We need a new collect-and-place revolver head for the SMT placement machines we build for contract electronics factories. It carries twenty nozzles, gathers a load of parts and sets them down one by one, each turned to its own angle. The machine's small-part range ends at 8.2 x 8.2 x 4 mm and 1 g. The nozzle has to reach 10 mm down from rest and press with up to 4.5 N. For small chips the head may spend 75 ms on each pick or placement, gantry travel not counted; heavy parts may go slower. Fit it with nozzles for the largest part; smaller tips follow later. The parts are static-sensitive (IEC 61340-5-1).

It rides on our gantry, so keep it under 2.5 kg and within 250 mm long, 190 wide and 110 high off the mounting face, hoses and ribbons aside. It bolts down with four M4 screws and two 4 mm dowels; we'll drill the plate to your pattern. The machine gives you 5 bar air on a 4 mm tube, vacuum to 0.85 bar on a 6 mm tube, 24 V, 48 V servo stages and two 50-way ribbons at 0.635 mm pitch. If power or air fails, the nozzle must lift off the board by itself. Some customers add a camera that looks at the underside of each held part, so leave it two M3 threads and two 3 mm dowel holes. Fitters aren't gentle: allow 200 N where they lift it and 100 N where they lean on the electronics.

We'll make 1,000 a year. I want parts and assembly under 5,000 euros. We're a precision machining and assembly shop with three-axis mills, and there's about 60,000 euros for tooling in all, so no big tools.

## Design

**What 75 milliseconds asks for**

Each pick or placement is one stroke down, one up and one step of the star. Twenty nozzles make that step 18 degrees. Turning a part must not add to it: a quarter turn at 3,600 deg/s peak takes 50 ms, so a single turning drive at the working station would use up the budget. Each nozzle therefore gets its own small motor and turns while the star moves.

The loads are 4.5 N of placing force, 200 N on the grip, 100 N on the cover and the star motor's own 1.7 N·m peak.

**One vertical drive, not twenty**

A linear motor of the right size weighs 81 g (magnet track 74, coil 7). Twenty would weigh 1.6 kg of the 2.5 kg allowed, and would be paid for twenty times. One shared Z drive serves the station instead. Each nozzle unit slides on its own miniature ball guide and carries a 4 mm roller. A fixed conical raceway holds nineteen rollers up, and a keeper ring behind it leaves them about 0.1 mm of play. The raceway has an 8 mm gap at the station, filled by the Z slide's 7.6 mm jaw, which takes the roller down and up.

**A star that leans 20 degrees**

With an upright star every nozzle points straight down, and a camera would have to hang below the parts. I lean the axis 20 degrees and set the nozzles on a cone of the same half angle. The working nozzle is then vertical and the opposite one points 40 degrees outward, where a camera beside the star can see the part. More lean fails: at 20 degrees the bodies' rear ends lie on a 25.2 mm radius, 7.9 mm apart for bodies 7.6 mm wide. At 25 degrees the spacing falls to 7.1 mm.

The tips lie on a 36 mm radius, 11.3 mm apart. The largest part measures 11.6 mm across its corners, so two neighbours must never both stand corner to corner. The controller has to respect that. A 37.1 mm radius would remove the rule but move every station outward; any part can still take its angle while its neighbours stand square (5.8 + 4.1 = 9.9 mm).

**Driving the star**

A geared motor is cheaper, but 0.1 degree of backlash moves a tip by 0.06 mm. A frameless motor drives the hollow shaft directly. Taking the star as 0.4 kg at 30 mm mean radius, its inertia is 3.6e-4 kg·m². An 18 degree step in 25 ms needs 2,010 rad/s², or 0.72 N·m. Over a 75 ms cycle that is 0.42 N·m rms, against 0.5 rated. A 6902 bearing fixes the shaft in front; a 6802 behind floats against a wave spring.

**The Z stroke and the touch**

Slide, coil, jaw and one nozzle unit weigh about 35 g. With 15 N they reach 1.5 m/s in 3.5 ms, so 12 mm takes 11.5 ms. Four such ramps in 75 ms give 6.5 N rms, against 7 N rated and 25 N peak. That 7% margin rests on an estimated mass, so the coil's heating must be worked out from weighed parts. Holding 4.5 N for 27 ms of each cycle would bring that up to the rating, so hard presses get a slower cycle.

Each nozzle shaft gives way by 1 mm against a spring, from 0.8 N to 4.8 N, which covers 4.5 N. Below 0.8 N the spring stays shut and only the motor current sets the force. A 4 N spring cylinder lifts the slide when air or power goes; the moving parts weigh 0.35 N.

**Turning and holding a part**

The largest part and its rotor have about 1.4e-8 kg·m². A quarter turn in 50 ms takes 0.04 mN·m, and the motor gives 0.3. The encoder drum sits on the nozzle shaft itself, so play in the drive flats is not an angle error.

The nozzle's 2.2 mm mouth holds with 0.15 N at -400 mbar. With friction of 0.2 that resists 0.03 N sideways. A 1 g part stepped in 45 ms at 36 mm radius needs 0.022 N, or 0.026 N with gravity on a tilted nozzle. The part's weight cuts the grip to 0.028 N, which leaves too little in hand, so heavy parts must step more slowly still. They also turn more slowly, as turning draws on the same friction, and get a gentler Z stroke: lifting 1 g at 100 m/s² takes 0.11 N, while a 15 N ramp would pull it off.

**Two air circuits through one star**

Holding vacuum enters through the motor shaft and reaches the nozzles through twenty 0.45 mm throttles, so an empty nozzle does not empty the rest. I estimate -400 mbar with nineteen open. A sprung disc of PTFE-filled acetal closes nineteen ports at the star's back and joins the twentieth to the valve. It wears instead of the star, whose hard anodising isn't in the model yet, and it is the cheaper of the two. In the valve a venturi makes working vacuum; a plunger throttles its outlet to blow the part off. Shut, 5 bar on the 2.2 mm outlet pushes with 1.9 N, and the solenoid gives 2.5 N.

**Making a thousand a year**

The housing joins drum, base, shelf and ribbed wall. From solid it needs a billet of about 128 x 93 x 103 mm, 3.3 kg, most of it turned to chips. A pressure die would take too much of the tooling money. An investment casting in A356 needs only a wax die; three-axis mills then finish its seats, some with corners for a 6 mm cutter.

Cover, star cover and nozzle are small mouldings. The nozzle is of conductive acetal for the static-sensitive parts. Nozzle bodies are sawn from an extrusion, because there are 20,000 a year. Round pieces are turned, brackets laser-cut from sheet. Raceway, jaw and nozzle shafts are hardened 420 stainless: rollers run on the first, the second presses them down, and the shafts slide. Inside the jaw a roller runs on a plate of 301 spring steel. The star carrier is 7075.

Motors, encoders, bearings, guides, slip ring, cylinder, solenoid, fan and fittings are bought. The nozzle units' guides are made to order.

**Wires on a part that turns without end**

A slip ring passes 24 V and data to a ring-shaped board on the star. Twenty drive boards at 0.33 A and 5 V take 33 W, or 1.4 A before losses; the ring carries 4 A. A flex joins each board to its nozzle unit, and a looped tube brings air.

The star motor peaks at 7.5 A. Ten ribbon cores a phase at 0.8 A carry 8 A. The ribbons' plugs are keyed differently. The Z coil's lead rolls in a loop over the magnet track, and four clips hold the long leads.

**Putting it together and getting back in**

The twenty nozzle units are built first. The star gets its boards and air tubes before the units close it, and each unit is screwed on from inside. The motor is built on its flange and bolted to the housing; then come distributor disc, keeper ring, star, raceway, Z unit, valve, sensor fork, electronics and cover. Nozzles push on last, over an O-ring, and pull off by hand. Yellow guides lead a 3 mm key to gantry screws that are hard to see.

**Check against the brief**

- Twenty nozzles, each with its own angle: met; the corner rule only sets when the largest parts turn.
- Largest part: to be tested. Under the corner rule it has room, and it clears the sensor fork by about 1 mm. Raised, it stays 0.6 mm above the light beam's centre, which is just the half width of the beam's window, so the beam itself must be narrower.
- 1 g held: to be tested, as it rests on the -400 mbar estimate.
- Reach of 10 mm: met, 12 mm, or 11 mm with the touch-down spring pressed in.
- 4.5 N: met by motor and spring. The force spans 53 mm from coil to nozzle, 0.24 N·m on the size 5 guide, and each 15 N ramp loads that guide with about 0.4 N·m. The roller sits 9 mm from the nozzle's axis, which puts 0.04 N·m on the unit's own small guide. The life of both guides is to be tested.
- 75 ms: the moves take 48 ms. Settling and air switching must fit in 27 ms; to be tested.
- Mass: met, 2.25 kg of 2.5 kg, estimated without the camera.
- Size: met, about 220 x 169 x 95 mm of 250 x 190 x 110 mm with the nozzles raised.
- 200 N on the grip: to be tested. Bending alone gives about 127 MPa in the handle and 1.1 kN in each of four M3 screws, both under half of yield, but the pull lies 23 mm to one side of the screws and adds some twist, and the wall behind them is a 4 mm casting, whose stress must be calculated first, with the screws' preload.
- 100 N on the cover: to be tested, after a sum for bending and twist of the 3 mm board carrier, which hangs on three screws at one end.
- Lift on failure: met when all power goes, 4 N against 0.35 N. If only the air or the 24 V fails, the Z motor can still hold the slide down, so the controller must switch it off; if only the 48 V fails, it must vent the cylinder. Both stay open until the buyer confirms them.
- Static: conductive nozzle; the path to earth through the bearings is to be measured. It crosses the nozzle bodies, the star, the motor flange and the housing, and anodising and paint insulate, so the bearing, guide and shaft seats, the faces where flange and housing meet and the housing's mounting face must be masked and left bare, which adds a step to the anodising and the painting. The model that follows still has these seats coated, and the head can't be released for static-sensitive parts until they are bare. The star cover, plain acetal within 10 mm of the largest parts, must become conductive and be earthed too, and the charge on the plastic light barriers, which are as near, must be measured.
- Gantry, air, vacuum and ribbon connections: met, with four M4 and two 4 mm dowel holes, 4 and 6 mm push-in fittings and two 50-way ribbons at 0.635 mm.
- Camera: threads and dowel holes are there; the view is to be tested.
- Cost and tooling: not costed; parts, assembly and tools must be priced against 5,000 and 60,000 euros before release. The single Z drive, the casting, the extrusion and the small moulds serve them.

Weak spots: the distributor disc wears, the 2.2 mm mouth is too large for small chips, and cooling by one 30 mm fan is unproven. Disc life and heat balance still need working out.

design.py (build123d, millimetres) builds the pieces and their assembly, and ends with product, the parts list, where each made piece names the folder of its shop programs. Its other words: bodies: what moves as one, the first standing still; joins: how the copies of a body hold; joints: a tree, each at 0 in the pose drawn; after: joints that move first; stops: copies that meet at the end of a range; followers: pushed along until they touch; springs: their two ends; cables: drawn only; order: each copy with the way it comes from, and how far; show: about six seconds of the product at work; stands: false if it is held, hung or bolted down; mounted: what a wall, door or bench holds; part_of: the larger machine; yearly: how many are made in a year; spec: the ratings, loads, sizes and flows of such a product; drives: what moves each axis; tools: tool points with their payload. Part 1 of 4:

FILE: design.py
"""Twenty-nozzle collect-and-place head. It lies on its mounting face; the working nozzle points to -x."""

import math
from dataclasses import dataclass

from build123d import *


CUT, STANDING = Mode.SUBTRACT, (Align.CENTER, Align.CENTER, Align.MIN)
UP, DOWN = (0, 0, 1), (0, 0, -1)
PITCH = {1.6: 0.35, 2: 0.4, 2.5: 0.45, 3: 0.5, 4: 0.7, 5: 0.8, 7: 1}
CLEAR = {1.6: 1.8, 2: 2.4, 2.5: 2.9, 3: 3.4, 4: 4.5}
SLIP, BOND, FINE_BOND = 0.04, 0.04, 0.02  # on the diameter, taken on the inner piece


# ---------------------------------------------------------------- holes

@dataclass(frozen=True)
class Drilling:
    """A hole from its mouth along its axis. kind: drill, tap or ream. seat: a counterbore's diameter and depth."""
    at: tuple
    along: tuple
    d: float
    depth: float
    kind: str = "drill"
    blind: bool = False
    seat: tuple = (0, 0)

    @property
    def pilot(self):
        return round(self.d - {"drill": 0, "ream": 0.2, "tap": PITCH.get(self.d)}[self.kind], 2)

    @property
    def pilot_depth(self):
        return self.depth + self.blind * {"drill": 0, "ream": 0.6, "tap": 1.6 * (self.d - self.pilot)}[self.kind]

    def place(self, out=0.0):
        """Where a screw, pin or fitting stands in it, z outward."""
        return Plane(Vector(self.at) + Vector(self.along) * (self.seat[1] - out), z_dir=-Vector(self.along)).location


def tapped(at, along, m, depth, blind=True, seat=(0, 0)):
    return Drilling(at, along, m, depth, "tap", blind, seat)


def reamed(at, along, d, depth, blind=True):
    return Drilling(at, along, d, depth, "ream", blind)


def polar(r, angle, z=0.0):
    return (r * math.cos(math.radians(angle)), r * math.sin(math.radians(angle)), z)


def box_corners(x0, x1, y0, y1, radius=0):
    return [(x, y, radius)[:3 if radius else 2] for x, y in ((x0, y0), (x1, y0), (x1, y1), (x0, y1))]


# ---------------------------------------------------------------- axes

TILT = 20  # star axis to the working nozzle, and half angle of the cone of nozzles
AXIS_HEIGHT = 48
TIP_RADIUS, TIP_AHEAD = 36, 19  # nozzle tips from the star axis and from the housing's front face
SEGMENTS = 20
INDEX = 360 / SEGMENTS
STATIONS = [k * INDEX for k in range(SEGMENTS)]
STROKE = 12
Z_SPARE, SEGMENT_SPARE = 0.3, 0.4  # travel to spare, in which the jaw is set level with the raceway
SIN, COS = math.sin(math.radians(TILT)), math.cos(math.radians(TILT))

# Star frame: z along the star axis from the housing's front face, x to the working station, y away from the mounting face.
STAR = Pos(0, 0, AXIS_HEIGHT) * Rot(0, 0, TILT) * Pos(TIP_AHEAD, -TIP_RADIUS, 0) * Plane.YZ.location
# Segment frames: z from the nozzle tip up the nozzle, x outward.
SEGMENT = [STAR * Rot(0, 0, a) * Pos(TIP_RADIUS, 0, -TIP_AHEAD) * Rot(0, -TILT, 0) for a in STATIONS]
Z_AT, VALVE_AT, HANDLE_AT, COVER_AT, FORK_X = (0, 35, 38), (16, 28, 71), (95, 4, 83), (165, -68, 58), 7.5
Z_UNIT, VALVE, HANDLE, COVER = Pos(Z_AT), Pos(VALVE_AT), Pos(HANDLE_AT), Pos(COVER_AT)
SHEET_AT = -1  # underside of the board carrier, in the cover's frame
CARRIER = COVER * Pos(0, 0, SHEET_AT)
FORK = Plane((FORK_X, 0, AXIS_HEIGHT), (0, 1, 0), (-1, 0, 0)).location
BACK = (-SIN, 0, COS)  # the head's +x in the star frame
SIDE = Plane((0, 0, 0), (0, 0, 1), (-1, 0, 0))  # the housing seen from its ribbed side


def spot(frame, *xyz):
    return tuple(round(v, 4) for v in (frame * Pos(*xyz)).position)


def way(frame, *xyz):
    return tuple(round(v, 6) for v in (frame * Pos(*xyz)).position - frame.position)


def in_star(frame, *xyz):
    return spot(STAR.inverse() * frame, *xyz)


def from_star(frame, *xyz):
    return spot(frame.inverse() * STAR, *xyz)


def cone(x, z):
    """Radius and height in the star frame of a point of a segment."""
    return (TIP_RADIUS - z * SIN + x * COS, z * COS + x * SIN - TIP_AHEAD)


def cone_at(x, height):
    """The same for the point at x that lies at this height."""
    return cone(x, (height + TIP_AHEAD - x * SIN) / COS)



MR63_BORE, MR63_D, MR63_W = 3, 6, 2
BODY_D, BODY_CORE, BODY_LEAD_IN = 7.6, 5.4, 0.3  # what the reamer leaves of the core is the front bearing's shoulder
BODY_FRONT, BODY_REAR, TAIL_END = 9, 31.5, 40.3
RIB_W, RIB_FOOT, TAIL_TOP = 3.8, -5.2, -3.4
ROLLER_AT, ROLLER_D, ROLLER_IN, ROLLER_OUT = 17, 4, 8, 10
POST_TOP, POST_L = 7.7, 4
# Bearing, stator, bearing and read head lie face to face between that shoulder and the pressed cap.
FRONT_MR63, WINDING_L, READ_HEAD_L = 14, 9, 2.6
WINDING_AT = FRONT_MR63 + MR63_W
REAR_MR63 = WINDING_AT + WINDING_L
READ_HEAD_AT = REAR_MR63 + MR63_W
CAP_FRONT = READ_HEAD_AT + READ_HEAD_L
# The magnet turns on a bronze sleeve. The nozzle's shaft slides in that against the touch-down spring: 0.8 N at rest, 4.8 N after TOUCH.
# Two flats of the shaft run in the sleeve's fork. The spring's friction stills their play, and the code drum is on the shaft, so that play is no error.
SPINDLE_D, SPINDLE_BORE, SLIDING_FIT, QUILL_BORE, QUILL_D, COLLAR_D, COLLAR_L, MAGNET_L = MR63_BORE - 0.01, 1, 0.01, 2, MR63_BORE - FINE_BOND, 3.6, 0.4, 8.2
TOUCH, TOUCH_WIRE, TOUCH_D, TOUCH_COILS, TOUCH_PRELOAD, TOUCH_AT, TOUCH_SEAT = 1, 0.45, 4, 2, 0.2, 10.5, 0.5
MAGNET_AT, TOUCH_L = WINDING_AT + COLLAR_L, FRONT_MR63 - TOUCH_AT
STEM_D, DOG_D, DOG_W, FORK_W, DOG_END, FORK_AT = QUILL_BORE - SLIDING_FIT, 2.9, 2.06, 2.1, 12.4, 11.6
SEAL_BORE, SEAL_GAP, SEAL_L = 2, 0.03, 3  # the gap leaks two fifths of what a throttle of the vacuum ring passes
SEAL_D, SEAL_AT, SPINDLE_END = SEAL_BORE - 2 * SEAL_GAP, READ_HEAD_AT + 0.1, CAP_FRONT + SEAL_L
NOSE, NOSE_GROOVE, NOSE_GROOVE_D = 5, (6.4, 7.1), 2.2  # for an O-ring 2.2 x 0.5, which seals and holds the nozzle
CAP_D, CAP_NECK_D, CAP_BACK, BARB_END, BARB_D, BARB_BORE = MR63_D + 0.02, 4, 35.3, 37, 1.7, 0.8  # for silicone tube 1.8 x 1.1
CAP_HOLES = [reamed((0, 0, CAP_FRONT), UP, SEAL_BORE, SEAL_L + TOUCH + 0.2), Drilling((0, 0, CAP_FRONT), UP, BARB_BORE, BARB_END - CAP_FRONT)]
# The rail lies in a groove of the body and the carriage in one of the star, so each nozzle points true as it is screwed down.
RAIL_W, RAIL_TOP, RAIL_FOOT, RAIL_LUG_T, STOPPER_H, CARRIAGE_W, CARRIAGE_L, FACET, GUIDE_PLAY = 2.6, -4.8, -6.8, 1.4, 0.6, 5, 11, -8.5, 0.02
CARRIAGE_AT, CARRIAGE_SCREWS, RAIL_SCREWS = 17, (20.5, 24.5), (14, 38.6)
RUNNING_FACE = ROLLER_AT - ROLLER_D / 2 - 0.02
ROLLER_HOLE = tapped((POST_TOP, 0, ROLLER_AT), (-1, 0, 0), 2, 3)
LEAD_WINDOWS = [Drilling((BODY_D / 2, 0, z), (-1, 0, 0), 2.2, 1.2) for z in (REAR_MR63 - 1.5, READ_HEAD_AT + READ_HEAD_L / 2)]  # over the pads of stator and read head
RAIL_THREAD = tapped((RAIL_TOP, 0, RAIL_SCREWS[0]), (1, 0, 0), 1.6, 2, False)
TAIL_HOLE = Drilling((TAIL_TOP, 0, RAIL_SCREWS[1]), (-1, 0, 0), CLEAR[1.6], TAIL_TOP - RAIL_TOP)
# The nozzle for the largest parts: its mouth holds with 0.15 N at -400 mbar, enough for 1 g through an index of 45 ms. Its socket's floor seats on the shaft's nose.
NOZZLE_MOUTH, NOZZLE_FLANGE, NOZZLE_HUB, FILTER_D, FILTER_T = 2.2, 5.7, 9.9, 2, 0.3
NOZZLE_SOCKET = reamed((0, 0, NOZZLE_HUB), DOWN, MR63_BORE, NOZZLE_HUB - NOSE - 0.55)  # squeezes the O-ring by a fifth
FILTER_SEAT, SOCKET_CORE = FILTER_D - 0.1, NOZZLE_SOCKET.pilot
NOZZLE = [(NOZZLE_MOUTH / 2, 0), (1.4, 0), (1.45, 4), (4.2, 4.5), (4.2, NOZZLE_FLANGE), (2.5, NOZZLE_FLANGE), (2.4, NOZZLE_HUB), (1.75, NOZZLE_HUB), (SOCKET_CORE / 2, NOZZLE_HUB - 1),
          (SOCKET_CORE / 2, NOSE), (FILTER_SEAT / 2, NOSE), (FILTER_SEAT / 2, NOSE - FILTER_T), (0.5, NOSE - FILTER_T), (0.5, 1.2)]

# ---------------------------------------------------------------- sizes: star

CARRIER_FRONT, CARRIER_WALL, FACET_END, FACET_DEPTH = -6.4, 2.5, 28.4, 0.9
HUB_R, DISC_R, DISC_FRONT, CARRIER_REAR = 14.3, 37.3, 41, 44
SEAT_D, SEAT_MOUTH, SEAT_FLOOR = 28, 4, 11
HEAD_D, HEAD_FRONT, VACUUM_BORE = 19, 32, 5
PORT_R, PORT_D, NIPPLE_D, NIPPLE_AT = 12, 1.8, 2, 21
STAR_SCREW_R, STAR_SCREWS, COVER_SCREW_R, COVER_SCREWS, INDEX_PIN = 6.2, (30, 150, 270), 7, (90, 210, 330), 90
POST_R, POSTS = 30.5, (27, 153, 207, 333)
SLIP_SCREW_R, SLIP_SCREWS, SLIP_PIN, SLIP_LEAD, SLIP_T = 20, (18, 90, 162, 234, 306), 126, 180, 1.6
BOARD_T, BOARD_R, BOARD_W, BOARD_L, TONGUE_W, TONGUE_L = 1, 34, 10, 27, 3, 0.9
MOTHER_AT, MOTHER_BORE = DISC_FRONT - BOARD_T, 46.4
BOARD_AT = MOTHER_AT - BOARD_L
SOCKET_H, SOCKET_W, TAB_W, TAB_L, SLIP_PLUG_R = 3.5, 8.6, 6.4, 3, 27.2
TAB_AT = BOARD_L / 2 - SOCKET_H
FLEX_PLUG_AT, FLEX_PLUG_H = -10.5, 0.8  # a Hirose BM23 pair, 0.6 high when mated; with flex and stiffener it passes the drum's pads by over 2
FINGER_PITCH, FINGER_NETS = 0.8, ["GND", "+5V", "+5V", "ID", "CANH", "CANL", "GND"]  # along the drive board's y; ID tells it its station
BRACKET_T, BRACKET_IN, BRACKET_OUT, BOARD_SLOT = 1, 29.9, 36.3, (BOARD_T + 0.2, TONGUE_W + 0.3)
RING_AT, STAR_COVER_FLOOR, STAR_COVER_RIM, STAR_COVER_R = 8, 5.5, -15, 25.3
CHANNEL_W, CHANNEL_DEPTH, ORIFICE = 2, 1.8, 0.45  # with nineteen nozzles open, the twentieth still has about -400 mbar
WASHER_T = 0.5
PLATE_T, SPRING_R, SPRINGS, KEEP_R, KEEPS = 5.5, 13.3, (0, 120, 240), 12.7, (90, 270)
PLATE_IN, PLATE_OUT, FEED_AT, DISC_NIPPLE_L, KEEP_OUT = 10, 16.5, 47.7, 3, 4.5  # the dowels enter the disc 2 before it meets its springs

CARRIER_OUTSIDE = [cone_at(FACET + FACET_DEPTH, CARRIER_FRONT), cone(FACET + FACET_DEPTH, FACET_END - 1), cone(FACET - 0.6, FACET_END + 1.2),
                   cone(FACET - 0.6, (TIP_RADIUS - HUB_R + (FACET - 0.6) * COS) / SIN),
                   (HUB_R, DISC_FRONT), (DISC_R, DISC_FRONT), (DISC_R, CARRIER_REAR)]
CARRIER_MOUTH = [cone_at(FACET - CARRIER_WALL + 0.05, CARRIER_FRONT), cone_at(FACET - CARRIER_WALL + 0.05, SEAT_MOUTH),
                 (SEAT_D / 2 + 0.5, SEAT_MOUTH), (SEAT_D / 2, SEAT_MOUTH + 1), (SEAT_D / 2, SEAT_FLOOR), (VACUUM_BORE / 2, SEAT_FLOOR)]
CARRIER_SOCKET = [(HEAD_D / 2 + 0.3, CARRIER_REAR), (HEAD_D / 2, CARRIER_REAR - 0.3), (HEAD_D / 2, HEAD_FRONT), (VACUUM_BORE / 2, HEAD_FRONT)]
PORTS = [Drilling(polar(PORT_R, a, SEAT_FLOOR), UP, PORT_D, CARRIER_REAR - SEAT_FLOOR) for a in STATIONS]
NIPPLE_HOLES = [Drilling(polar(HUB_R, a, NIPPLE_AT), polar(-1, a), NIPPLE_D, HUB_R - PORT_R, blind=True) for a in STATIONS]
STAR_HOLES = [Drilling(polar(STAR_SCREW_R, a, SEAT_FLOOR), UP, CLEAR[2.5], HEAD_FRONT - SEAT_FLOOR, seat=(5, 6)) for a in STAR_SCREWS]
STAR_COVER_THREADS = [tapped(polar(COVER_SCREW_R, a, SEAT_FLOOR), UP, 2.5, 5.5) for a in COVER_SCREWS]
INDEX_HOLE = Drilling(polar(STAR_SCREW_R, INDEX_PIN, HEAD_FRONT), DOWN, 2.1, 3, blind=True)
RING_PIN = reamed(polar(8.5, 60, SEAT_FLOOR), UP, 2, 4)  # the vacuum ring seats only with its throttles on the ports
DISC_T = CARRIER_REAR - DISC_FRONT
SLIP_LEAD_HOLE = Drilling(polar(SLIP_SCREW_R, SLIP_LEAD, CARRIER_REAR), DOWN, 4, DISC_T)
DISC_HOLES = ([tapped(polar(POST_R, a, CARRIER_REAR), DOWN, 2, DISC_T, False) for a in POSTS]
              + [tapped(polar(SLIP_SCREW_R, a, CARRIER_REAR), DOWN, 2, DISC_T, False) for a in SLIP_SCREWS]
              + [reamed(polar(SLIP_SCREW_R, SLIP_PIN, CARRIER_REAR), DOWN, 2, DISC_T, False),
                 SLIP_LEAD_HOLE])
FACETS = [STAR.inverse() * frame * Pos(FACET, 0, 0) for frame in SEGMENT]
FACET_HOLES = [[Drilling(spot(f, 0, 0, z), way(f, -1, 0, 0), CLEAR[1.6], CARRIER_WALL) for z in CARRIAGE_SCREWS] for f in FACETS]

VACUUM_RING_D = SEAT_D - 0.2
VACUUM_RING_HOLES = ([Drilling(polar(PORT_R, a, RING_AT + CHANNEL_DEPTH), UP, ORIFICE, SEAT_FLOOR - RING_AT - CHANNEL_DEPTH) for a in STATIONS]
                     + [Drilling(polar(COVER_SCREW_R, a, RING_AT), UP, CLEAR[2.5], SEAT_FLOOR - RING_AT) for a in COVER_SCREWS]
                     + [Drilling((*RING_PIN.at[:2], RING_AT), UP, 2.1, SEAT_FLOOR - RING_AT)])
GROOVE_AT, GROOVE_R, STAR_COVER_BACK = 6, 12.8, CARRIER_FRONT - 0.3  # for an O-ring 25 x 1.5
STAR_COVER = [(0, RING_AT), (GROOVE_R - 0.04, RING_AT), (GROOVE_R, GROOVE_AT), (VACUUM_RING_D / 2 - 0.15, GROOVE_AT), (VACUUM_RING_D / 2, STAR_COVER_BACK, 1),
              (22.6, STAR_COVER_BACK, 1), (STAR_COVER_R - 0.03, STAR_COVER_RIM + 1.2), (STAR_COVER_R, STAR_COVER_RIM), (STAR_COVER_R - 1.8, STAR_COVER_RIM),
              (21.2, STAR_COVER_BACK - 2, 1), (12, STAR_COVER_BACK - 2, 2), (11.5, 3.5), (10.2, STAR_COVER_FLOOR), (0, STAR_COVER_FLOOR)]
STAR_COVER_HOLES = [Drilling(polar(COVER_SCREW_R, a, STAR_COVER_FLOOR), UP, CLEAR[2.5], RING_AT - STAR_COVER_FLOOR) for a in COVER_SCREWS]
PLATE_REAR = CARRIER_REAR + PLATE_T
PLATE_HOLES = [Drilling(polar(PORT_R, 0, CARRIER_REAR), UP, PORT_D, FEED_AT - CARRIER_REAR, blind=True),
               tapped(polar(PLATE_OUT, 0, FEED_AT), (-1, 0, 0), NIPPLE_D, DISC_NIPPLE_L + 0.5),
               *[Drilling(polar(KEEP_R, a, PLATE_REAR), DOWN, 2.1, 4, blind=True) for a in KEEPS]]

# ---------------------------------------------------------------- sizes: housing and raceway

DRUM_R, DRUM_BORE_R, DRUM_L, REAR_WALL, SPIGOT_D, CAST_STOCK = 45, 41, 54, 4, 44, 1
WALL_AT = DRUM_L - REAR_WALL
BASE_T, BASE_END, WEB = 4, 95, 16
BASE_TOP = BASE_T - AXIS_HEIGHT
RIBS_OUT, RIBS_TOP, KEYWAY_AT = 47, 22, 11.5
FEET = [(-47.5, KEYWAY_AT), (-52, 62), (41.8, 40.5), (37, 88)]  # gantry screws M4
BASE = [(-RIBS_OUT, 0), (-RIBS_OUT, 5), (-53, 7, 4), (-53, 15, 3), (-52, 17), (-52, 26.5, 2), (-RIBS_OUT, 26.5), (-RIBS_OUT, 56), (-58, 56, 5.5), (-58, 68, 5.5),
        (-RIBS_OUT, 68), (-RIBS_OUT, BASE_END), (43, BASE_END, 6), (43, 58), (52, 47, 4), (52, 30, 4), (30, 20), (30, 0)]
BASE_WINDOW = [(-30, 61, 5), (24, 61, 5), (24, 87, 5), (-30, 87, 5)]
POCKETS = [[(2.3, -19), (7.3, -19), (7.3, 14), (2.3, 14)], [(15.7, -19), (20.5, -19), (20.5, 17), (15.7, 17)],
           [(22.7, -17), (34, -1), (22.7, 15)], [(25, 19), (36.4, 3), (36.4, 19)], [(38.6, 3.5), (48.5, 19), (38.6, 19)],
           [(40.5, -1), (51.5, -17), (51.5, 17)], [(38.6, -5), (38.6, -21), (49.5, -21)], [(36.4, -5), (24.5, -21), (36.4, -21)],
           [(2.3, BASE_TOP), (16.5, BASE_TOP), (16.5, -23.5), (2.3, -23.5)],
           [(26.5, BASE_TOP), (36.4, BASE_TOP), (36.4, -23.5), (26.5, -23.5)], [(38.6, BASE_TOP), (51, BASE_TOP), (51, -23.5), (38.6, -23.5)]]
SHELF_TOP, SHELF_T, SHELF_IN, SHELF_OUT = -16, 6, 46.3, 62  # carries the Z unit
# Seat of the component camera, on the front face and in one plane with the raceway's: two M3 and two dowels 3 H7
CAMERA_PAD, CAMERA_WALL, CAMERA_SCREWS, CAMERA_DOWELS = box_corners(-RIBS_OUT, -22, -AXIS_HEIGHT, -22), 6, [(-41, -34), (-34, -41)], [(-42, -27.5), (-27.5, -41.5)]
CLIP_D, CLIP_W, CLIP_FOOT, CLIP_REACH = 6, 6, 1.5, 6.5  # for the leads
BASE_CLIPS = [((-25, 91), 0), ((18, 91), 0), ((33, 60), 90)]  # each screw's x and z, and the clip's turn
BENCH_TOP, BENCH_T, BENCH = COVER_AT[2] + SHEET_AT - AXIS_HEIGHT, 5, (-66, -41.5, 70)  # carries the board carrier
LINK_Z, LINK_T = 87, 1
LINK_SEAT = LINK_Z - AXIS_HEIGHT
LINK_FEET, LINK_HEADS = [(32.5, 10), (69, 10)], [(36, 30.5), (72.5, 30.5)]
LINK_CUTS = [[(20.5, 10.5, 3.1), (30, 10.5), (30, 19.5), (20.5, 19.5, 3.1)], [(17, 45, 3.1), (30, 45), (30, DRUM_L + 4), (17, DRUM_L + 4)]]
WAIST, WAIST_DEPTH, WAIST_AT = (90, 138), 1.2, (3.2, 8.5)
ZERO_HOLE = Drilling((0, DRUM_R, 46), (0, -1, 0), 1.2, DRUM_R - DRUM_BORE_R)
WALL_HOLE = Drilling((-RIBS_OUT, 17.5, 5.5), (1, 0, 0), 1.8, 3, blind=True)
GUIDE_LUG, KEY_BORE = (FEET[2][0], 20.5, FEET[2][1]), 4  # the 3 mm key of a gantry screw passes each yellow guide
FORK_SCREW, FORK_LUG = (17, 30), (4, 4)
WINDOW = [(-7.3, 9.6, 14), (21.3, 9.6, 14), (21.3, 41, 7), (-7.3, 41, 7)]
VENT, WINDOW_FLOOR, VENT_FLOOR = box_corners(-13.6, -10.4, 14.5, 39.5, 1.55), 33.5, 35
FAN_ANGLE, FAN_SEAT, FAN_AT, FAN_SIZE, FAN_T, FAN_PITCH, FAN_BORE, PAD_R = 131, 40.5, 27.3, 30, 6, 24, 28, 38.5
FAN = Plane(polar(FAN_SEAT, FAN_ANGLE, FAN_AT), UP, polar(1, FAN_ANGLE)).location
FAN_CORNERS = [(x * FAN_PITCH / 2, y * FAN_PITCH / 2) for x in (-1, 1) for y in (-1, 1)]
NOTCH, NOTCH_X = box_corners(4, 24, -5, 5, 3.1), 22
FAN_POCKET = box_corners(-FAN_SIZE / 2 - 0.4, FAN_SIZE / 2 + 0.4, -FAN_SIZE / 2 - 0.4, FAN_SIZE / 2 + 0.4, 2.1)
RACE_T, RACE_BORE_R, RACE_GAP, RACE_SCREW_R, RACE_SCREWS, RACE_PINS = 4, 38.7, 8, 43, (16, 80, 142, 218, 280, 344), (-10, 10)
RAMP, RAMP_DROP = 5, 0.05  # each end of the raceway falls to just under the jaw plate
KEEPER_T, KEEPER_SEAT, KEEPER_L, KEEPER_BORE_R, KEEPER_PLAY = 1.5, 82.6, 4, 38, 0.1  # the ring behind it, whose lip holds the rollers down
EAR_R, EARS, EAR_D = 35.5, (45, 135, 225, 315), 7
HANDLE_SCREWS = [(-7.8 + 5.8 * k, 36.5) for k in range(4)]
BRUSH_ANGLE, BRUSH_R, BRUSH_SPREAD = 250, 29, 17
GAUGE_X, GAUGE_Y, GAUGE_L, GAUGE_W, GAUGE_PITCH, GAUGE_LIFT = -40, 6, 30, 12, 24.6, 3
GAUGE_PLUG, GAUGE_SENSOR, GAUGE_LOAD, LOAD_PINS = (-5.3, 2.2), (2.4, 2.6), (6.4, -3), (-0.6, 0.6)
# The cap fits the MS5837's can and its O-ring 2 x 0.8
CAN_W, CAN_H, CAN_SEAL_AT, GAUGE_CAP_D, GAUGE_CAP_H, GAUGE_CAP_BORE, GAUGE_CAP_MOUTH = 3.3, 2.75, 1.75, 6.4, 4.9, 3.3, 4.9
GAUGE_CAP_HOLES = [Drilling((0, 0, 0), UP, GAUGE_CAP_MOUTH, 0.75, blind=True), Drilling((0, 0, 0), UP, GAUGE_CAP_BORE, 3.3, blind=True)]
GAUGE_TAP_HOLE = Drilling((0, GAUGE_CAP_D / 2, 3.3), (0, -1, 0), NIPPLE_D, 2.3)
Z_SCREWS, Z_DOWELS = [(18, -11), (58, 8)], [(25, -7.5), (53, 7)]
Z_FLOOR = 6
BENCH_SCREWS = [(-45, 74), (-45, 90), (-62, 84)]


def race_height(r):
    """Of the cone on which the rollers run."""
    return (RUNNING_FACE + (r - TIP_RADIUS) * SIN) / COS - TIP_AHEAD


RACE_END_R = TIP_RADIUS + ((TIP_AHEAD - KEEPER_T) * COS - RUNNING_FACE) / SIN
RACEWAY = [(RACE_BORE_R, -RACE_T), (DRUM_R - 0.5, -RACE_T), (DRUM_R, 0.5 - RACE_T), (DRUM_R, -KEEPER_T), (RACE_END_R, -KEEPER_T), (RACE_BORE_R, race_height(RACE_BORE_R))]
RACE_RAMPS = [STAR.inverse() * SEGMENT[0] * Pos(ROLLER_OUT, side * RACE_GAP / 2, RUNNING_FACE - RAMP_DROP) * Rot(side * RAMP, 0, 0) for side in (-1, 1)]
RAMP_SIZE = (8, 10, 1)
KEEPER_FACE, KEEPER_PILOT_R = cone(ROLLER_OUT, ROLLER_AT + ROLLER_D / 2 + KEEPER_PLAY)[1], KEEPER_SEAT / 2 - 0.1  # the raceway's dowels locate it
KEEPER = [(DRUM_BORE_R, -KEEPER_T), (DRUM_R - 0.3, -KEEPER_T), (DRUM_R, 0.3 - KEEPER_T), (DRUM_R, 0), (KEEPER_PILOT_R, 0), (KEEPER_PILOT_R, KEEPER_L - 0.4), (KEEPER_PILOT_R - 0.4, KEEPER_L),
          (KEEPER_BORE_R, KEEPER_L), (KEEPER_BORE_R, KEEPER_FACE), (40.2, KEEPER_FACE), (40.2, 0)]
RACE_HOLES = [Drilling(polar(RACE_SCREW_R, a, -RACE_T), UP, 2.2, RACE_T) for a in RACE_SCREWS]
RACE_PIN_HOLES = [Drilling(polar(RACE_SCREW_R, a, -RACE_T), UP, 2.05, RACE_T) for a in RACE_PINS]
FOOT_HOLES = [reamed((x, -AXIS_HEIGHT, z), (0, 1, 0), 6.5, BASE_T, False) for x, z in FEET]
GANTRY_DOWELS = [reamed((x, -AXIS_HEIGHT, z), (0, 1, 0), 4, BASE_T, False) for x, z in ((-36, 74), (33, 74))]
FRONT_HOLES = [*[tapped(polar(RACE_SCREW_R, a), UP, 2, 5) for a in RACE_SCREWS], *[reamed(polar(RACE_SCREW_R, a), UP, 2, 4) for a in RACE_PINS],
               *[tapped((x, y, 0), UP, 3, CAMERA_WALL, False) for x, y in CAMERA_SCREWS], *[reamed((x, y, 0), UP, 3, CAMERA_WALL, False) for x, y in CAMERA_DOWELS]]
CLIP_THREADS = [tapped((x, BASE_TOP, z), (0, -1, 0), 2.5, BASE_T, False) for (x, z), _ in BASE_CLIPS]
MOTOR_THREADS = [tapped(polar(EAR_R, a, DRUM_L), DOWN, 3, REAR_WALL, False) for a in EARS]
HANDLE_CLEARANCE = [Drilling((x, y, DRUM_L), DOWN, CLEAR[3], REAR_WALL) for x, y in HANDLE_SCREWS]
BRUSH_THREADS = [tapped(polar(BRUSH_R, BRUSH_ANGLE + a, DRUM_L), DOWN, 2, REAR_WALL, False) for a in (-BRUSH_SPREAD, BRUSH_SPREAD)]
BRUSH_LEAD = Drilling(polar(36, BRUSH_ANGLE, DRUM_L), DOWN, 4, REAR_WALL)
GAUGE_THREADS = [tapped((GAUGE_X, GAUGE_Y + y, DRUM_L), DOWN, 2, 5) for y in (-GAUGE_PITCH / 2, GAUGE_PITCH / 2)]
LINK_THREADS = [tapped(in_star(Pos(), x, y, LINK_Z), (0, -1, 0), 2.5, 4) for x, y in LINK_FEET]
SHELF_THREADS = [tapped(in_star(Z_UNIT, x, y, -Z_FLOOR), (0, -1, 0), 3, SHELF_T, False) for x, y in Z_SCREWS]
SHELF_DOWELS = [reamed(in_star(Z_UNIT, x, y, -Z_FLOOR), (0, -1, 0), 2, SHELF_T, False) for x, y in Z_DOWELS]
GUIDE_HOLE = Drilling((GUIDE_LUG[0], GUIDE_LUG[1] + 5.5, GUIDE_LUG[2]), (0, -1, 0), 5.5, 7.5, blind=True, seat=(8, 5.5))
KEYHOLE = Drilling(GUIDE_LUG, (0, -1, 0), KEY_BORE, GUIDE_LUG[1] - SHELF_TOP + SHELF_T)
BENCH_THREADS = [tapped((x, BENCH_TOP, z), (0, -1, 0), 3, 6) if x > -RIBS_OUT else tapped((x, BENCH_TOP, z), (0, -1, 0), 3, BENCH_T, False) for x, z in BENCH_SCREWS]
FAN_THREADS = [tapped(spot(FAN, x, y, 0), polar(-1, FAN_ANGLE), 2.5, 4.6, False) for x, y in FAN_CORNERS]
FORK_THREADS = [tapped(in_star(FORK, FORK_SCREW[0], y, 0), BACK, 2.5, 5.5) for y in (-FORK_SCREW[1], FORK_SCREW[1])]
FEED_SLANT = 8
FEED_HOLE = Drilling((41.5, 20, 49), tuple(round(v, 6) for v in Vector(-1, 0, 0).rotate(Axis.Y, -FEED_SLANT)), 3.5, 8)


MOTOR_R, FLANGE_REAR, TUBE_REAR, SHIELD_REAR, CAP_STEP, CAP_REAR = 31.5, 58, 95, 113, 116, 127
SHIELD_R, CAP_R, TIE_R, TIES, TUBE_SCREWS = 32, 26, 28.8, (10, 100, 190, 280), (20, 110, 200, 290)
NOSE_AT, BEARING_AT, FLANGE_END, STATOR_AT, STATOR_L, STATOR_D, SLEEVE_D = 50.5, 55, 62, 68, 24, 50, 24
JOURNAL_D, FRONT_BEARING, REAR_BEARING = 15, (28, 7, 19.2), (24, 5, 17.9)  # 6902 and 6802: outside, width, inner ring
NUT_AT, THREAD_END, SEAL_JOURNAL, SHAFT_END = 100, 106, 114, 121
RETAINER_T, RETAINER_R, RETAINER_SCREWS, TUBE_MOUTH, SHIELD_BORE = 1.5, 18, (60, 180, 300), 48, 52
READER_R, READER_SCREWS, LEAD_ANGLE = 22.5, (215, 255), 235
SHAFT_CORE = (7, 86)  # the wider part of the vacuum passage, and its end
BEARING_SEAT, SEAL_JOURNAL_D, SHIM_T, WAVE_T = JOURNAL_D + 0.01, 8, 0.5, 1  # the seats are k5
SHAFT_JOURNALS = [(BEARING_SEAT, BEARING_AT, FLANGE_END), (JOURNAL_D - FINE_BOND, FLANGE_END, TUBE_REAR), (BEARING_SEAT, TUBE_REAR, NUT_AT)]
SHAFT = [(SHAFT_CORE[0] / 2, HEAD_FRONT), ((HEAD_D - SLIP) / 2 - 0.5, HEAD_FRONT), ((HEAD_D - SLIP) / 2, HEAD_FRONT + 0.5), ((HEAD_D - SLIP) / 2, BEARING_AT),
         *[(d / 2, z) for d, *ends in SHAFT_JOURNALS for z in ends], (JOURNAL_D / 2, NUT_AT), (JOURNAL_D / 2, THREAD_END - 0.7), (JOURNAL_D / 2 - 0.7, THREAD_END), (6, THREAD_END), (6, SEAL_JOURNAL - 0.3), (5.7, SEAL_JOURNAL),
         (SEAL_JOURNAL_D / 2, SEAL_JOURNAL), (SEAL_JOURNAL_D / 2, SHAFT_END - 0.8), (3.6, SHAFT_END), (VACUUM_BORE / 2, SHAFT_END), (VACUUM_BORE / 2, SHAFT_CORE[1] + 0.6),
         (SHAFT_CORE[0] / 2, SHAFT_CORE[1])]
SHAFT_HOLES = [*[tapped(polar(STAR_SCREW_R, a, HEAD_FRONT), UP, 2.5, 6) for a in STAR_SCREWS], reamed(polar(STAR_SCREW_R, INDEX_PIN, HEAD_FRONT), UP, 2, 4)]
SLEEVE = [((JOURNAL_D + SLIP) / 2, FLANGE_END), (9.3, FLANGE_END), (9.3, STATOR_AT + 3), (SLEEVE_D / 2 + 1, STATOR_AT + 3), (SLEEVE_D / 2 + 1, STATOR_AT + 4),
          ((SLEEVE_D - BOND) / 2, STATOR_AT + 4), ((SLEEVE_D - BOND) / 2, STATOR_AT + 19.5), (SLEEVE_D / 2 - 0.5, STATOR_AT + 20), (8.8, STATOR_AT + 20),
          (8.8, TUBE_REAR), ((JOURNAL_D + SLIP) / 2, TUBE_REAR)]
FLANGE_FRONT = [(10.3, NOSE_AT), (SPIGOT_D / 2 - 0.5, NOSE_AT), ((SPIGOT_D - SLIP) / 2, NOSE_AT + 0.5), ((SPIGOT_D - SLIP) / 2, DRUM_L), (EAR_R + EAR_D / 2, DRUM_L)]
FLANGE_BACK = [(EAR_R + EAR_D / 2, FLANGE_REAR), ((TUBE_MOUTH - SLIP) / 2, FLANGE_REAR), ((TUBE_MOUTH - SLIP) / 2, FLANGE_END - 0.5), (TUBE_MOUTH / 2 - 0.5, FLANGE_END),
               (FRONT_BEARING[0] / 2 + 0.3, FLANGE_END)]
FLANGE_BORE = [(FRONT_BEARING[0] / 2 + 0.3, FLANGE_END), (FRONT_BEARING[0] / 2, FLANGE_END - 0.3), (FRONT_BEARING[0] / 2, BEARING_AT), (10.3, BEARING_AT), (10.3, NOSE_AT)]
FLANGE_T = FLANGE_REAR - DRUM_L
EAR_HOLES = [Drilling(polar(EAR_R, a, FLANGE_REAR), DOWN, CLEAR[3], FLANGE_T) for a in EARS]
TUBE_SCREW_HOLES = [Drilling(polar(TIE_R - 0.8, a, DRUM_L), UP, CLEAR[2.5], FLANGE_T, seat=(5, 2.7)) for a in TUBE_SCREWS]
KEEP_HOLES = [reamed(polar(KEEP_R, a, NOSE_AT), UP, 2, BEARING_AT - NOSE_AT, False) for a in KEEPS]
SPRING_HOLES = [Drilling(polar(SPRING_R, a, NOSE_AT), UP, 0, 0, seat=(3.2, 3.5)) for a in SPRINGS]
RETAINER_THREADS = [tapped(polar(RETAINER_R, a, FLANGE_END), DOWN, 2.5, 5.5) for a in RETAINER_SCREWS]
TUBE_BORE = [(STATOR_D / 2 + 0.5, TUBE_REAR), (STATOR_D / 2, TUBE_REAR - 0.5), (STATOR_D / 2, STATOR_AT), (TUBE_MOUTH / 2, STATOR_AT), (TUBE_MOUTH / 2, FLANGE_REAR)]
MOTOR_TUBE = [(TUBE_MOUTH / 2 + 0.4, FLANGE_REAR), (MOTOR_R, FLANGE_REAR), (MOTOR_R, TUBE_REAR), *TUBE_BORE[:-1], (TUBE_MOUTH / 2, FLANGE_REAR + 0.4)]
MOTOR_LEAD = Drilling(polar(MOTOR_R, LEAD_ANGLE, STATOR_AT - 3), polar(-1, LEAD_ANGLE), 5.5, 8)
TUBE_HOLES = [*[tapped(polar(TIE_R - 0.8, a, FLANGE_REAR), UP, 2.5, 5.5) for a in TUBE_SCREWS], *[tapped(polar(TIE_R, a, TUBE_REAR), DOWN, 2.5, 5) for a in TIES], MOTOR_LEAD]
SHIELD_FRONT = TUBE_REAR - 2
SHIELD_OUTSIDE = [(STATOR_D / 2 - 0.5, SHIELD_FRONT), ((STATOR_D - SLIP) / 2, SHIELD_FRONT + 0.5), ((STATOR_D - SLIP) / 2, TUBE_REAR), (SHIELD_R, TUBE_REAR),
                  (SHIELD_R, TUBE_REAR + 3.2), (SHIELD_R - 0.4, TUBE_REAR + 3.6), (SHIELD_R - 0.4, SHIELD_REAR)]
SHIELD_INSIDE = [(SHIELD_BORE / 2 + 0.3, SHIELD_REAR), (SHIELD_BORE / 2, SHIELD_REAR - 0.3), (SHIELD_BORE / 2, NUT_AT), (REAR_BEARING[0] / 2 + 0.3, NUT_AT),
                 (REAR_BEARING[0] / 2, NUT_AT - 0.3), (REAR_BEARING[0] / 2, TUBE_REAR - WAVE_T), (9.6, TUBE_REAR - WAVE_T), (9.6, SHIELD_FRONT)]
SHIELD_LEAD = Drilling(polar(SHIELD_R - 0.4, LEAD_ANGLE, NUT_AT + 3), polar(-1, LEAD_ANGLE), 4, 6)
SHIELD_HOLES = [*[Drilling(polar(TIE_R, a, SHIELD_REAR), DOWN, CLEAR[2.5], SHIELD_REAR - TUBE_REAR) for a in TIES],
                *[tapped(polar(READER_R, a, NUT_AT), DOWN, 2, 4) for a in READER_SCREWS], SHIELD_LEAD]
CAP_FRONT_AT, SEAL_SEAT, SEAL_T, GAUGE_TAP, VACUUM_PORT = SHIELD_REAR - 1.5, 14, 4, 235, 7
CAP_OUTSIDE = [(SHIELD_BORE / 2 - 0.4, CAP_FRONT_AT), ((SHIELD_BORE - SLIP) / 2, CAP_FRONT_AT + 0.4), ((SHIELD_BORE - SLIP) / 2, SHIELD_REAR), (SHIELD_R - 0.3, SHIELD_REAR),
               (SHIELD_R, SHIELD_REAR + 0.3), (SHIELD_R, CAP_STEP - 0.4), (SHIELD_R - 0.4, CAP_STEP), (CAP_R, CAP_STEP), (CAP_R, CAP_REAR - 1), (CAP_R - 1, CAP_REAR)]
CAP_INSIDE = [(23, CAP_FRONT_AT), (23, CAP_STEP - 1), (SEAL_SEAT / 2 + 0.4, CAP_STEP - 1), (SEAL_SEAT / 2, CAP_STEP - 0.3), (SEAL_SEAT / 2, CAP_STEP - 1 + SEAL_T),
              (5, CAP_STEP - 1 + SEAL_T), (5, SHAFT_END + 2), (VACUUM_PORT / 2, SHAFT_END + 2)]
TIE_HOLES = [Drilling(polar(TIE_R, a, CAP_STEP), DOWN, CLEAR[2.5], CAP_STEP - SHIELD_REAR) for a in TIES]
CAP_TAP = Drilling(polar(CAP_R, GAUGE_TAP, SHAFT_END), polar(-1, GAUGE_TAP), NIPPLE_D, CAP_R - 4.5)


Z_FRAME = [(12, -15, 2), (23, -15, 3), (48.5, -4.5, 1), (48.5, 3, 3.2), (68, 3), (68, 29, 2), (16, 29, 1), (16, 21, 3.2), (0, 21), (0, 5), (12, 5, 3.2)]
Z_BLOCK, Z_BLOCK_TOP = [(0, 5), (16, 5), (16, 21), (0, 21)], 19
Z_WALL, Z_WALL_TOP = [(62, 3), (68, 3), (68, 19), (62, 19)], VALVE_AT[2] - Z_AT[2]
Z_RAIL, Z_RAIL_SCREWS, Z_CARRIAGE_AT, SLIDE_UNDER, SLIDE_TOP = (13.5, 48.5), (16, 46), 38, 6, 10
Z_RAIL_H, Z_RAIL_SEAT, Z_CARRIAGE_THREAD = 3.6, (3.6, 0.8), 1.5  # guide MGN5C: rail holes at 15 for low-head screws, carriage holes M2, 8 apart
SLIDE = [(15, -12.5, 1), (21.5, -12.5), (28, -7, 3.2), (40, -7), (48, -6, 1), (48, 3, 3.2), (60 - Z_SPARE, 3), (60 - Z_SPARE, 10), (30, 10), (30, 2.8, 3.2), (15, 2.8, 1)]
SLIDE_LUG, SLIDE_LUG_TOP = [(38, 5.5), (42, 5.5), (42, 10), (38, 10)], 26
JAW_SCREWS, COIL_SCREWS, YOKE_SCREWS, CYLINDER_SCREWS, Z_READER_SCREWS = [(18, -7), (18, -2.8)], [(45, 6.5), (56, 6.5)], [(22, 26.7), (56, 26.7)], [(4, 17), (12, 17)], [(38, 9), (48, 9)]
JAW_W, JAW_TIP, JAW_STEP, JAW_PLATE_END, JAW_PLAY = RACE_GAP - 0.4, ROLLER_IN + 0.3 - Z_AT[1], -14.8, -14, 0.06
JAW_PINS, LIP_FLAT, LIP_RAMP = [(18, -10.3), (18, 0.5)], 3.6, 10  # the lip's ramps take in a roller that comes up to 0.3 high
JAW_UNDER = SLIDE_TOP - JAW_W / 2
PUSH_FACE, JAW_THROAT, JAW_BACK, JAW_PLATE_T = ROLLER_AT + ROLLER_D / 2 + JAW_PLAY, -23.2, 21, 1.5
JAW = [(PUSH_FACE, JAW_TIP), (JAW_BACK, JAW_TIP), (JAW_BACK, 2.8, 1), (RUNNING_FACE, 2.8, 1), (RUNNING_FACE, JAW_THROAT), (PUSH_FACE, JAW_THROAT, 1.6)]
JAW_THREADS = [tapped((RUNNING_FACE, y, SLIDE_TOP), (1, 0, 0), 1.6, JAW_BACK - RUNNING_FACE, False) for y in (-20.3, -16.7)]
JAW_FRONT = Plane.YZ.offset(RUNNING_FACE - JAW_PLATE_T).location * Pos(0, SLIDE_TOP)
JAW_HOLES = [Drilling((x, y, JAW_UNDER + JAW_W), DOWN, 2.2, JAW_W / 2) for x, y in JAW_SCREWS]
JAW_PIN_HOLES = [reamed((x, y, JAW_UNDER + JAW_W), DOWN, 2, JAW_W / 2, False) for x, y in JAW_PINS]
LIP_RAMPS = [Pos(PUSH_FACE, JAW_TIP, SLIDE_TOP + side * LIP_FLAT / 2) * Rot(0, side * LIP_RAMP - 90, 0) for side in (-1, 1)]
LIP_SIZE = (6, 2 * (JAW_THROAT - 1.6 - JAW_TIP), 1)
YOKE_TOP, CYLINDER_H, CYLINDER_L, ROD_AT, PAD_T = 16, 9, 24, (9, 23.5), 2
VALVE_SCREWS = [(49, 13), (49, 22.3)]
Z_FRAME_HOLES = [*[Drilling((x, y, 0), DOWN, CLEAR[3], Z_FLOOR) for x, y in Z_SCREWS], *[Drilling((x, y, 0), DOWN, 2.1, Z_FLOOR) for x, y in Z_DOWELS],
                 *[tapped((x, 0, 0), DOWN, 2, Z_FLOOR, False) for x in Z_RAIL_SCREWS], *[tapped((x, y, 0), DOWN, 2, Z_FLOOR, False) for x, y in YOKE_SCREWS],
                 *[tapped((x, y, 0), DOWN, 1.6, Z_FLOOR, False) for x, y in Z_READER_SCREWS], *[tapped((x, y, Z_BLOCK_TOP), DOWN, 2, 5) for x, y in CYLINDER_SCREWS],
                 *[tapped(spot(Z_UNIT.inverse() * VALVE, x, y, 0), DOWN, 2.5, 6) for x, y in VALVE_SCREWS]]
Z_LEAD = Drilling((68, 10.7, 4.3), (-1, 0, 0), 3, 6)
Z_CLIP_THREAD = tapped((Z_WALL[1][0], 14, 13), (-1, 0, 0), 2.5, 6, False)
SLIDE_T = SLIDE_TOP - SLIDE_UNDER
SLIDE_SEATS = [Drilling((Z_CARRIAGE_AT - 3, y, SLIDE_TOP), DOWN, 2.2, SLIDE_T, seat=(4.2, 1.2)) for y in (-4, 4)]
SLIDE_HOLES = [*SLIDE_SEATS, *[tapped((x, y, SLIDE_TOP), DOWN, 2, SLIDE_T, False) for x, y in JAW_SCREWS + COIL_SCREWS],
               *[reamed((x, y, SLIDE_TOP), DOWN, 2, SLIDE_T, False) for x, y in JAW_PINS]]

# ---------------------------------------------------------------- sizes: valve, link, sensor fork, handle

VALVE_L, VALVE_W, VALVE_H, LID_T = 66, 26, LINK_Z - VALVE_AT[2], 3
VALVE_OUTLINE = [(0, 0, 1), (VALVE_L, 0, 1), (VALVE_L, VALVE_W, 1.5), (0, VALVE_W, 1.5)]
LID = [(0, 0, 1), (11.5, 0, 1), (11.5, 9.5, 1.6), (VALVE_L - 4, 9.5, 1), (VALVE_L - 4, 17, 1.6), (VALVE_L - 1, 19.5, 1), (VALVE_L - 1, VALVE_W, 1.5), (0, VALVE_W, 1.5)]
LID_SCREWS = [(8.8, 6), (8.8, 18.5)]
JET, EXHAUST = (7, 7), (17.6, 3.7)  # the two air lines, across and high
SOLENOID_D, SOLENOID_L, VENTURI_D, VENTURI_AT, VENTURI_L, SUCTION_X, LOCK_X = 12, 18, 6, 26, 32, 44.6, 50.4
PLUNGER_D, PLUNGER_AT, PLUNGER_STROKE = 4, 10, 0.8  # open, the venturi draws vacuum; shut, the air blows out through the nozzle
DIFFUSER_D, CROSS_AT = 2.2, 22  # shut against 5 bar, the diffuser's mouth pushes on the plunger with 1.9 N
VALVE_POCKET = [(2, 5, 1.6), (5.6, 5, 1.6), (5.6, 12.4, 1), (44, 12.4, 1.6), (44, 24.7, 1.6), (35, 24.7), (35, VALVE_W + 3), (19, VALVE_W + 3), (19, 24.7), (13, 24.7, 1.6), (13, 16, 1), (2, 16, 1.6)]
VALVE_POCKET_FLOOR = 10.5
VALVE_BOARD_AT = (28.5, 18.55)
GAUGE_CAP_X = VALVE_BOARD_AT[0] + GAUGE_SENSOR[0]
LID_RECESS, LID_RECESS_DEPTH = box_corners(GAUGE_CAP_X - 4, GAUGE_CAP_X + 4, 17, VALVE_W + 4, 3.1), 1  # over the sensor's cap
VALVE_SEATS = [Drilling((x, y, VALVE_H), DOWN, CLEAR[2.5], VALVE_H, seat=(5, 5)) for x, y in VALVE_SCREWS]
VALVE_PINS = [reamed((SUCTION_X, JET[0], VALVE_H), DOWN, 2, VALVE_H, False), reamed((LOCK_X, JET[0], VALVE_H), DOWN, 2, VALVE_H - JET[1], False)]
VALVE_TOP_HOLES = [*VALVE_SEATS, *VALVE_PINS, *[tapped((x, y, VALVE_H), DOWN, 1.6, 3.3, y > JET[0] + SOLENOID_D / 2) for x, y in LID_SCREWS],
                   *[tapped(spot(VALVE.inverse(), x, y, LINK_Z), DOWN, 2.5, 3.7) for x, y in LINK_HEADS],
                   *[tapped((VALVE_BOARD_AT[0] + x, VALVE_BOARD_AT[1], VALVE_POCKET_FLOOR), DOWN, 2, 2.8) for x in (-GAUGE_PITCH / 2, GAUGE_PITCH / 2)]]
SOLENOID_HOLE = Drilling((0, *JET), (1, 0, 0), 0, 0, seat=(SOLENOID_D, SOLENOID_L))
VENTURI_HOLE = reamed((VALVE_L, *JET), (-1, 0, 0), VENTURI_D, VALVE_L - SOLENOID_L, False)
SUPPLY_PORT = tapped((VALVE_L, *JET), (-1, 0, 0), 7, 5.5, False)  # M7 pneumatic port
EXHAUST_PORT = tapped((VALVE_L, *EXHAUST), (-1, 0, 0), 5, 5.5)  # M5 pneumatic port
EXHAUST_HOLE = Drilling((VALVE_L, *EXHAUST), (-1, 0, 0), 3.6, VALVE_L - CROSS_AT + 1, blind=True)
CROSS_HOLE = Drilling((CROSS_AT, VALVE_W, 5.5), (0, -1, 0), 3.3, VALVE_W - JET[0])
CROSS_PLUG = tapped(CROSS_HOLE.at, CROSS_HOLE.along, 4, 4.5, False)
PILOT_TAP = Drilling((VENTURI_AT + VENTURI_L + 1.2, JET[0], 0), UP, NIPPLE_D, JET[1] - 2)  # feeds the return cylinder
LID_HOLES = [Drilling((x, y, VALVE_H + LID_T), DOWN, CLEAR[1.6], LID_T, seat=(3.2, 1.4)) for x, y in LID_SCREWS]
VENTURI = [(0, 0), (VENTURI_D / 2 - 0.3, 0), ((VENTURI_D - BOND) / 2, 0.6), ((VENTURI_D - BOND) / 2, VENTURI_L), (0, VENTURI_L)]
VENTURI_GROOVES, VENTURI_WAIST = [(SUCTION_X - VENTURI_AT, 3), (LOCK_X - VENTURI_AT, 2.2)], 4.6
VENTURI_HOLES = [Drilling((0, 0, 0), UP, DIFFUSER_D, 11, blind=True), Drilling((0, 0, 0), UP, 1.6, SUCTION_X - VENTURI_AT, blind=True),
                 Drilling((0, 0, VENTURI_L), DOWN, 3, 9, blind=True), Drilling((0, 0, VENTURI_L), DOWN, 1.1, VENTURI_L - SUCTION_X + VENTURI_AT)]
VENTURI_CROSS = Drilling((VENTURI_WAIST / 2, 0, SUCTION_X - VENTURI_AT), (-1, 0, 0), 1.5, VENTURI_WAIST)
LINK_W, LINK_BAR, LINK_BAR_W = 5.6, 19.5, 4.6

FORK_T, FORK_TIP, FORK_BACK, BRIDGE, BRIDGE_T, FORK_GAP, FORK_HALF = 10.5, -3, 30, 22, 4, 24, 44
FORK_BEVEL = (4, 4.5)  # a part 8.2 x 8.2 x 4 passes the arms by 1.2 at any angle
FORK_ARM = [(FORK_BACK, FORK_HALF, 1), (FORK_TIP, FORK_HALF, 1), (FORK_TIP, FORK_GAP + FORK_BEVEL[1], 1), (FORK_TIP + FORK_BEVEL[0], FORK_GAP, 1), (BRIDGE, FORK_GAP, 4.5)]
FORK_OUTLINE = FORK_ARM + [(x, -y, r) for x, y, r in FORK_ARM[::-1]]
# The prisms stand out of the fork's front: a raised part 4 high clears their beam, and breaks it on the way down
OPTIC_DEPTH, OPTIC_W, OPTIC_L, OPTIC_AT, PRISM_D, PRISM_AT, BEAM_UNDER_TIP = 9.4, 4, 12, 35.5, 3.4, 31.5, 4.6
PRISM_HOLES = [Drilling((0, y, FORK_T), DOWN, PRISM_D + 0.2, FORK_T - OPTIC_DEPTH) for y in (-PRISM_AT, PRISM_AT)]
FORK_HOLES = [Drilling((FORK_SCREW[0], y, FORK_T), DOWN, CLEAR[2.5], FORK_T, seat=(5, 3)) for y in (-FORK_SCREW[1], FORK_SCREW[1])]

HANDLE_T, GROOVES, GROOVE_WIDTH, GROOVE_DEPTH = 8, (70.8, 79.8), 4.5, 1
HANDLE_OUTLINE = [from_star(HANDLE, 21.5, 0, DRUM_L)[:2], (-15, 9, 5), (7.5, 8.5, 8), (24, 15, 3.8), (27.5, 6.4, 3.2), (80.5, 3.3, 3.2), (82.5, 28, 1), (91.5, 28, 1),
                  (91.5, -28, 1), (83, -28, 1), (80.5, -3.3, 3.2), (0, -6.3, 3.2), (-1, -22.6, 1), from_star(HANDLE, -13.5, 0, DRUM_L)[:2]]
HEEL_T, HEEL_L = 3, 10  # deepens the foot round its screws
HEEL = [from_star(HANDLE, x, 0, DRUM_L + z)[:2] for x, z in ((-15, -2), (24, -2), (24, HEEL_L), (-15, HEEL_L))]
SHANK_RELIEF = [(32, 0), (74, 2.8, 6.2), (80.5, 0), (80.5, -8), (32, -8)]  # the shank thins toward the crossbar and ramps back into it
HANDLE_SEATS = [Drilling((x, y, HANDLE_T), DOWN, CLEAR[2.5], HANDLE_T, seat=(5, 2.5)) for x, y in ((22.4, 10), (26.4, 1.3))]
HANDLE_THREADS = [tapped(from_star(HANDLE, x, y, DRUM_L), (COS, SIN, 0), 3, 7) for x, y in HANDLE_SCREWS]
STAY_T, GUIDE_AT, CLIP_AT = 2.5, from_star(HANDLE, FEET[3][0], 0, FEET[3][1])[:2], (45, 32.5)
STAY = [(23, -2.5, 2), (30, -2.5, 2), (30, 4, 2), (24, 14, 2), (16, 15, 2), (17, 19.5, 2), (38, 23, 1), (39.5, 18.3, 2), (54.5, 21.3, 2), (51.5, 35.5, 2), (39, 35.5, 2),
        (38, 26.3, 1), (9, 23.3, 1), (9.4, 37.7, 3.5), (1, 37.7, 3.5), (1, 30.5, 1), (5.5, 27.5, 1), (5.5, 23.5, 1), (2, 23, 1), (3, 8, 3), (13, 4, 3)]
UNION = HANDLE * Pos(36, 27, 4.5) * Rot(0, 0, 11.5)
UNION_L, UNION_LUGS = 21, [(6.5, -6.2), (13.5, -6.2)]
STAY_THREADS = [*[tapped((x, y, 0), DOWN, 2.5, STAY_T, False) for x, y in [h.at[:2] for h in HANDLE_SEATS] + [CLIP_AT]],
                *[tapped(spot(HANDLE.inverse() * UNION, x, y, -4.5), DOWN, 2, STAY_T, False) for x, y in UNION_LUGS]]
STAY_GUIDE = Drilling((*GUIDE_AT, 0), DOWN, GUIDE_HOLE.d, STAY_T)
GUIDE_D, GUIDE_T, GUIDE_SPIGOT = 7.6, 2, 1.5
KEY_CLIP_D, KEY_CLIP_GAP, KEY_CLIP_T = 9, 3.8, 3
HOSE_D, HOSE_BORE = 8, 5
LEAD_SLEEVE_AT, LEAD_SLEEVE_D, LEAD_SLEEVE_L, TIE_AT = polar(47.4, 144.5, 47), 3.4, 15, 5  # on the fan's leads

# ---------------------------------------------------------------- sizes: board carrier and cover

SHEET_T, BEND_R, STANDOFF_L, HUB_BOARD_T, SPACER_L = 3, 3, 6, 1.6, 6
HUB_AT, LIP_AT = SHEET_AT + STANDOFF_L, -26.8
HUB_TOP, STANDOFF_HOLE = HUB_AT + HUB_BOARD_T, 4.2
WELLS = [(-36, 22.5), (36, 22.5), (-38, -22.5), (38, -22.5)]
COVER_TOP, COVER_RIM, COVER_WALL, COVER_TAB, WELL_R = 22, 4, 2, -12, 6.3
WELL_FLOOR = HUB_TOP + SPACER_L
COVER_PLAN = [(-54.5, 30.5, 5), (45, 30.5, 6), (48.5, -12, 60), (46, -31, 4), (-49.5, -31, 5), (-58, -8, 8)]
COVER_LEAN = [2, 2, 2, 10, 2, 2]  # of each side; the near one leans out
COVER_BEVEL = (16.5, 0.33)  # where the far strip starts, and its slope
SKIRT = [(-70, COVER_RIM), (-70, -6), (-45, -6), (-44, COVER_TAB), (-18, COVER_TAB), (-16, -1, 3), (-8, COVER_RIM, 6)]
RIBBON_W, RIBBON_T, RIBBON_WAYS = 31.75, 0.7, 25
RIBBONS = [(22, -3, 10.6), (13, 0.5, 11.6)]  # header x, middle y, height of the run
RIBBON_KEYS, KEY_W = (-9, 4), 2.4  # each plug fits only its own header, one way round
PLATE = [(-54, 27, 2), (-33, 35, 2), (-24, 32, 2), (-22, 37.5, 1), (-2, 46, 1), (-1.5, 48.5), (0.5, 48.5), (1, 42.5), (-1, 43), (-9, 38.5, 2), (-14, 28, 2), (42, 28, 3),
         (44, LIP_AT), (-46, LIP_AT, 3), (-52, -8, 3)]
PLUG_WINDOW, PLUGS = box_corners(-20, 8.5, -18, 21, 2), [(x, y) for y in (15.8, 7.4, 0, -7, -14) for x in (1.5, -12.7)]
LIP_FROM, LIP_TO, LIP_DEPTH = -42, 41, 10
STANDOFF_HOLES = [Drilling((x, y, SHEET_T), DOWN, STANDOFF_HOLE, SHEET_T) for x, y in WELLS]
HUB_BOARD = [(-49, 27, 2), (40.5, 27, 2), (42.5, -27.5, 2), (-45, -27.5, 2), (-51, -8, 2)]
PLATE_HOLES_AT = [from_star(COVER, x, 0, z)[:2] for x, z in BENCH_SCREWS]


# ---------------------------------------------------------------- features

def profile(points, plane=Plane.XY):
    """A sketch through corners (x, y); a third number rounds that corner."""
    with BuildSketch(plane) as sketch:
        Polygon(*[p[:2] for p in points], align=None)
        for x, y, *radius in points:
            if radius:
                fillet(sketch.vertices().sort_by_distance((x, y, 0))[0], radius[0])
    return sketch.sketch


def prism(points, z0, z1, plane=Plane.XY, mode=Mode.ADD):
    extrude(profile(points, plane.offset(z0)), z1 - z0, dir=plane.z_dir, mode=mode)
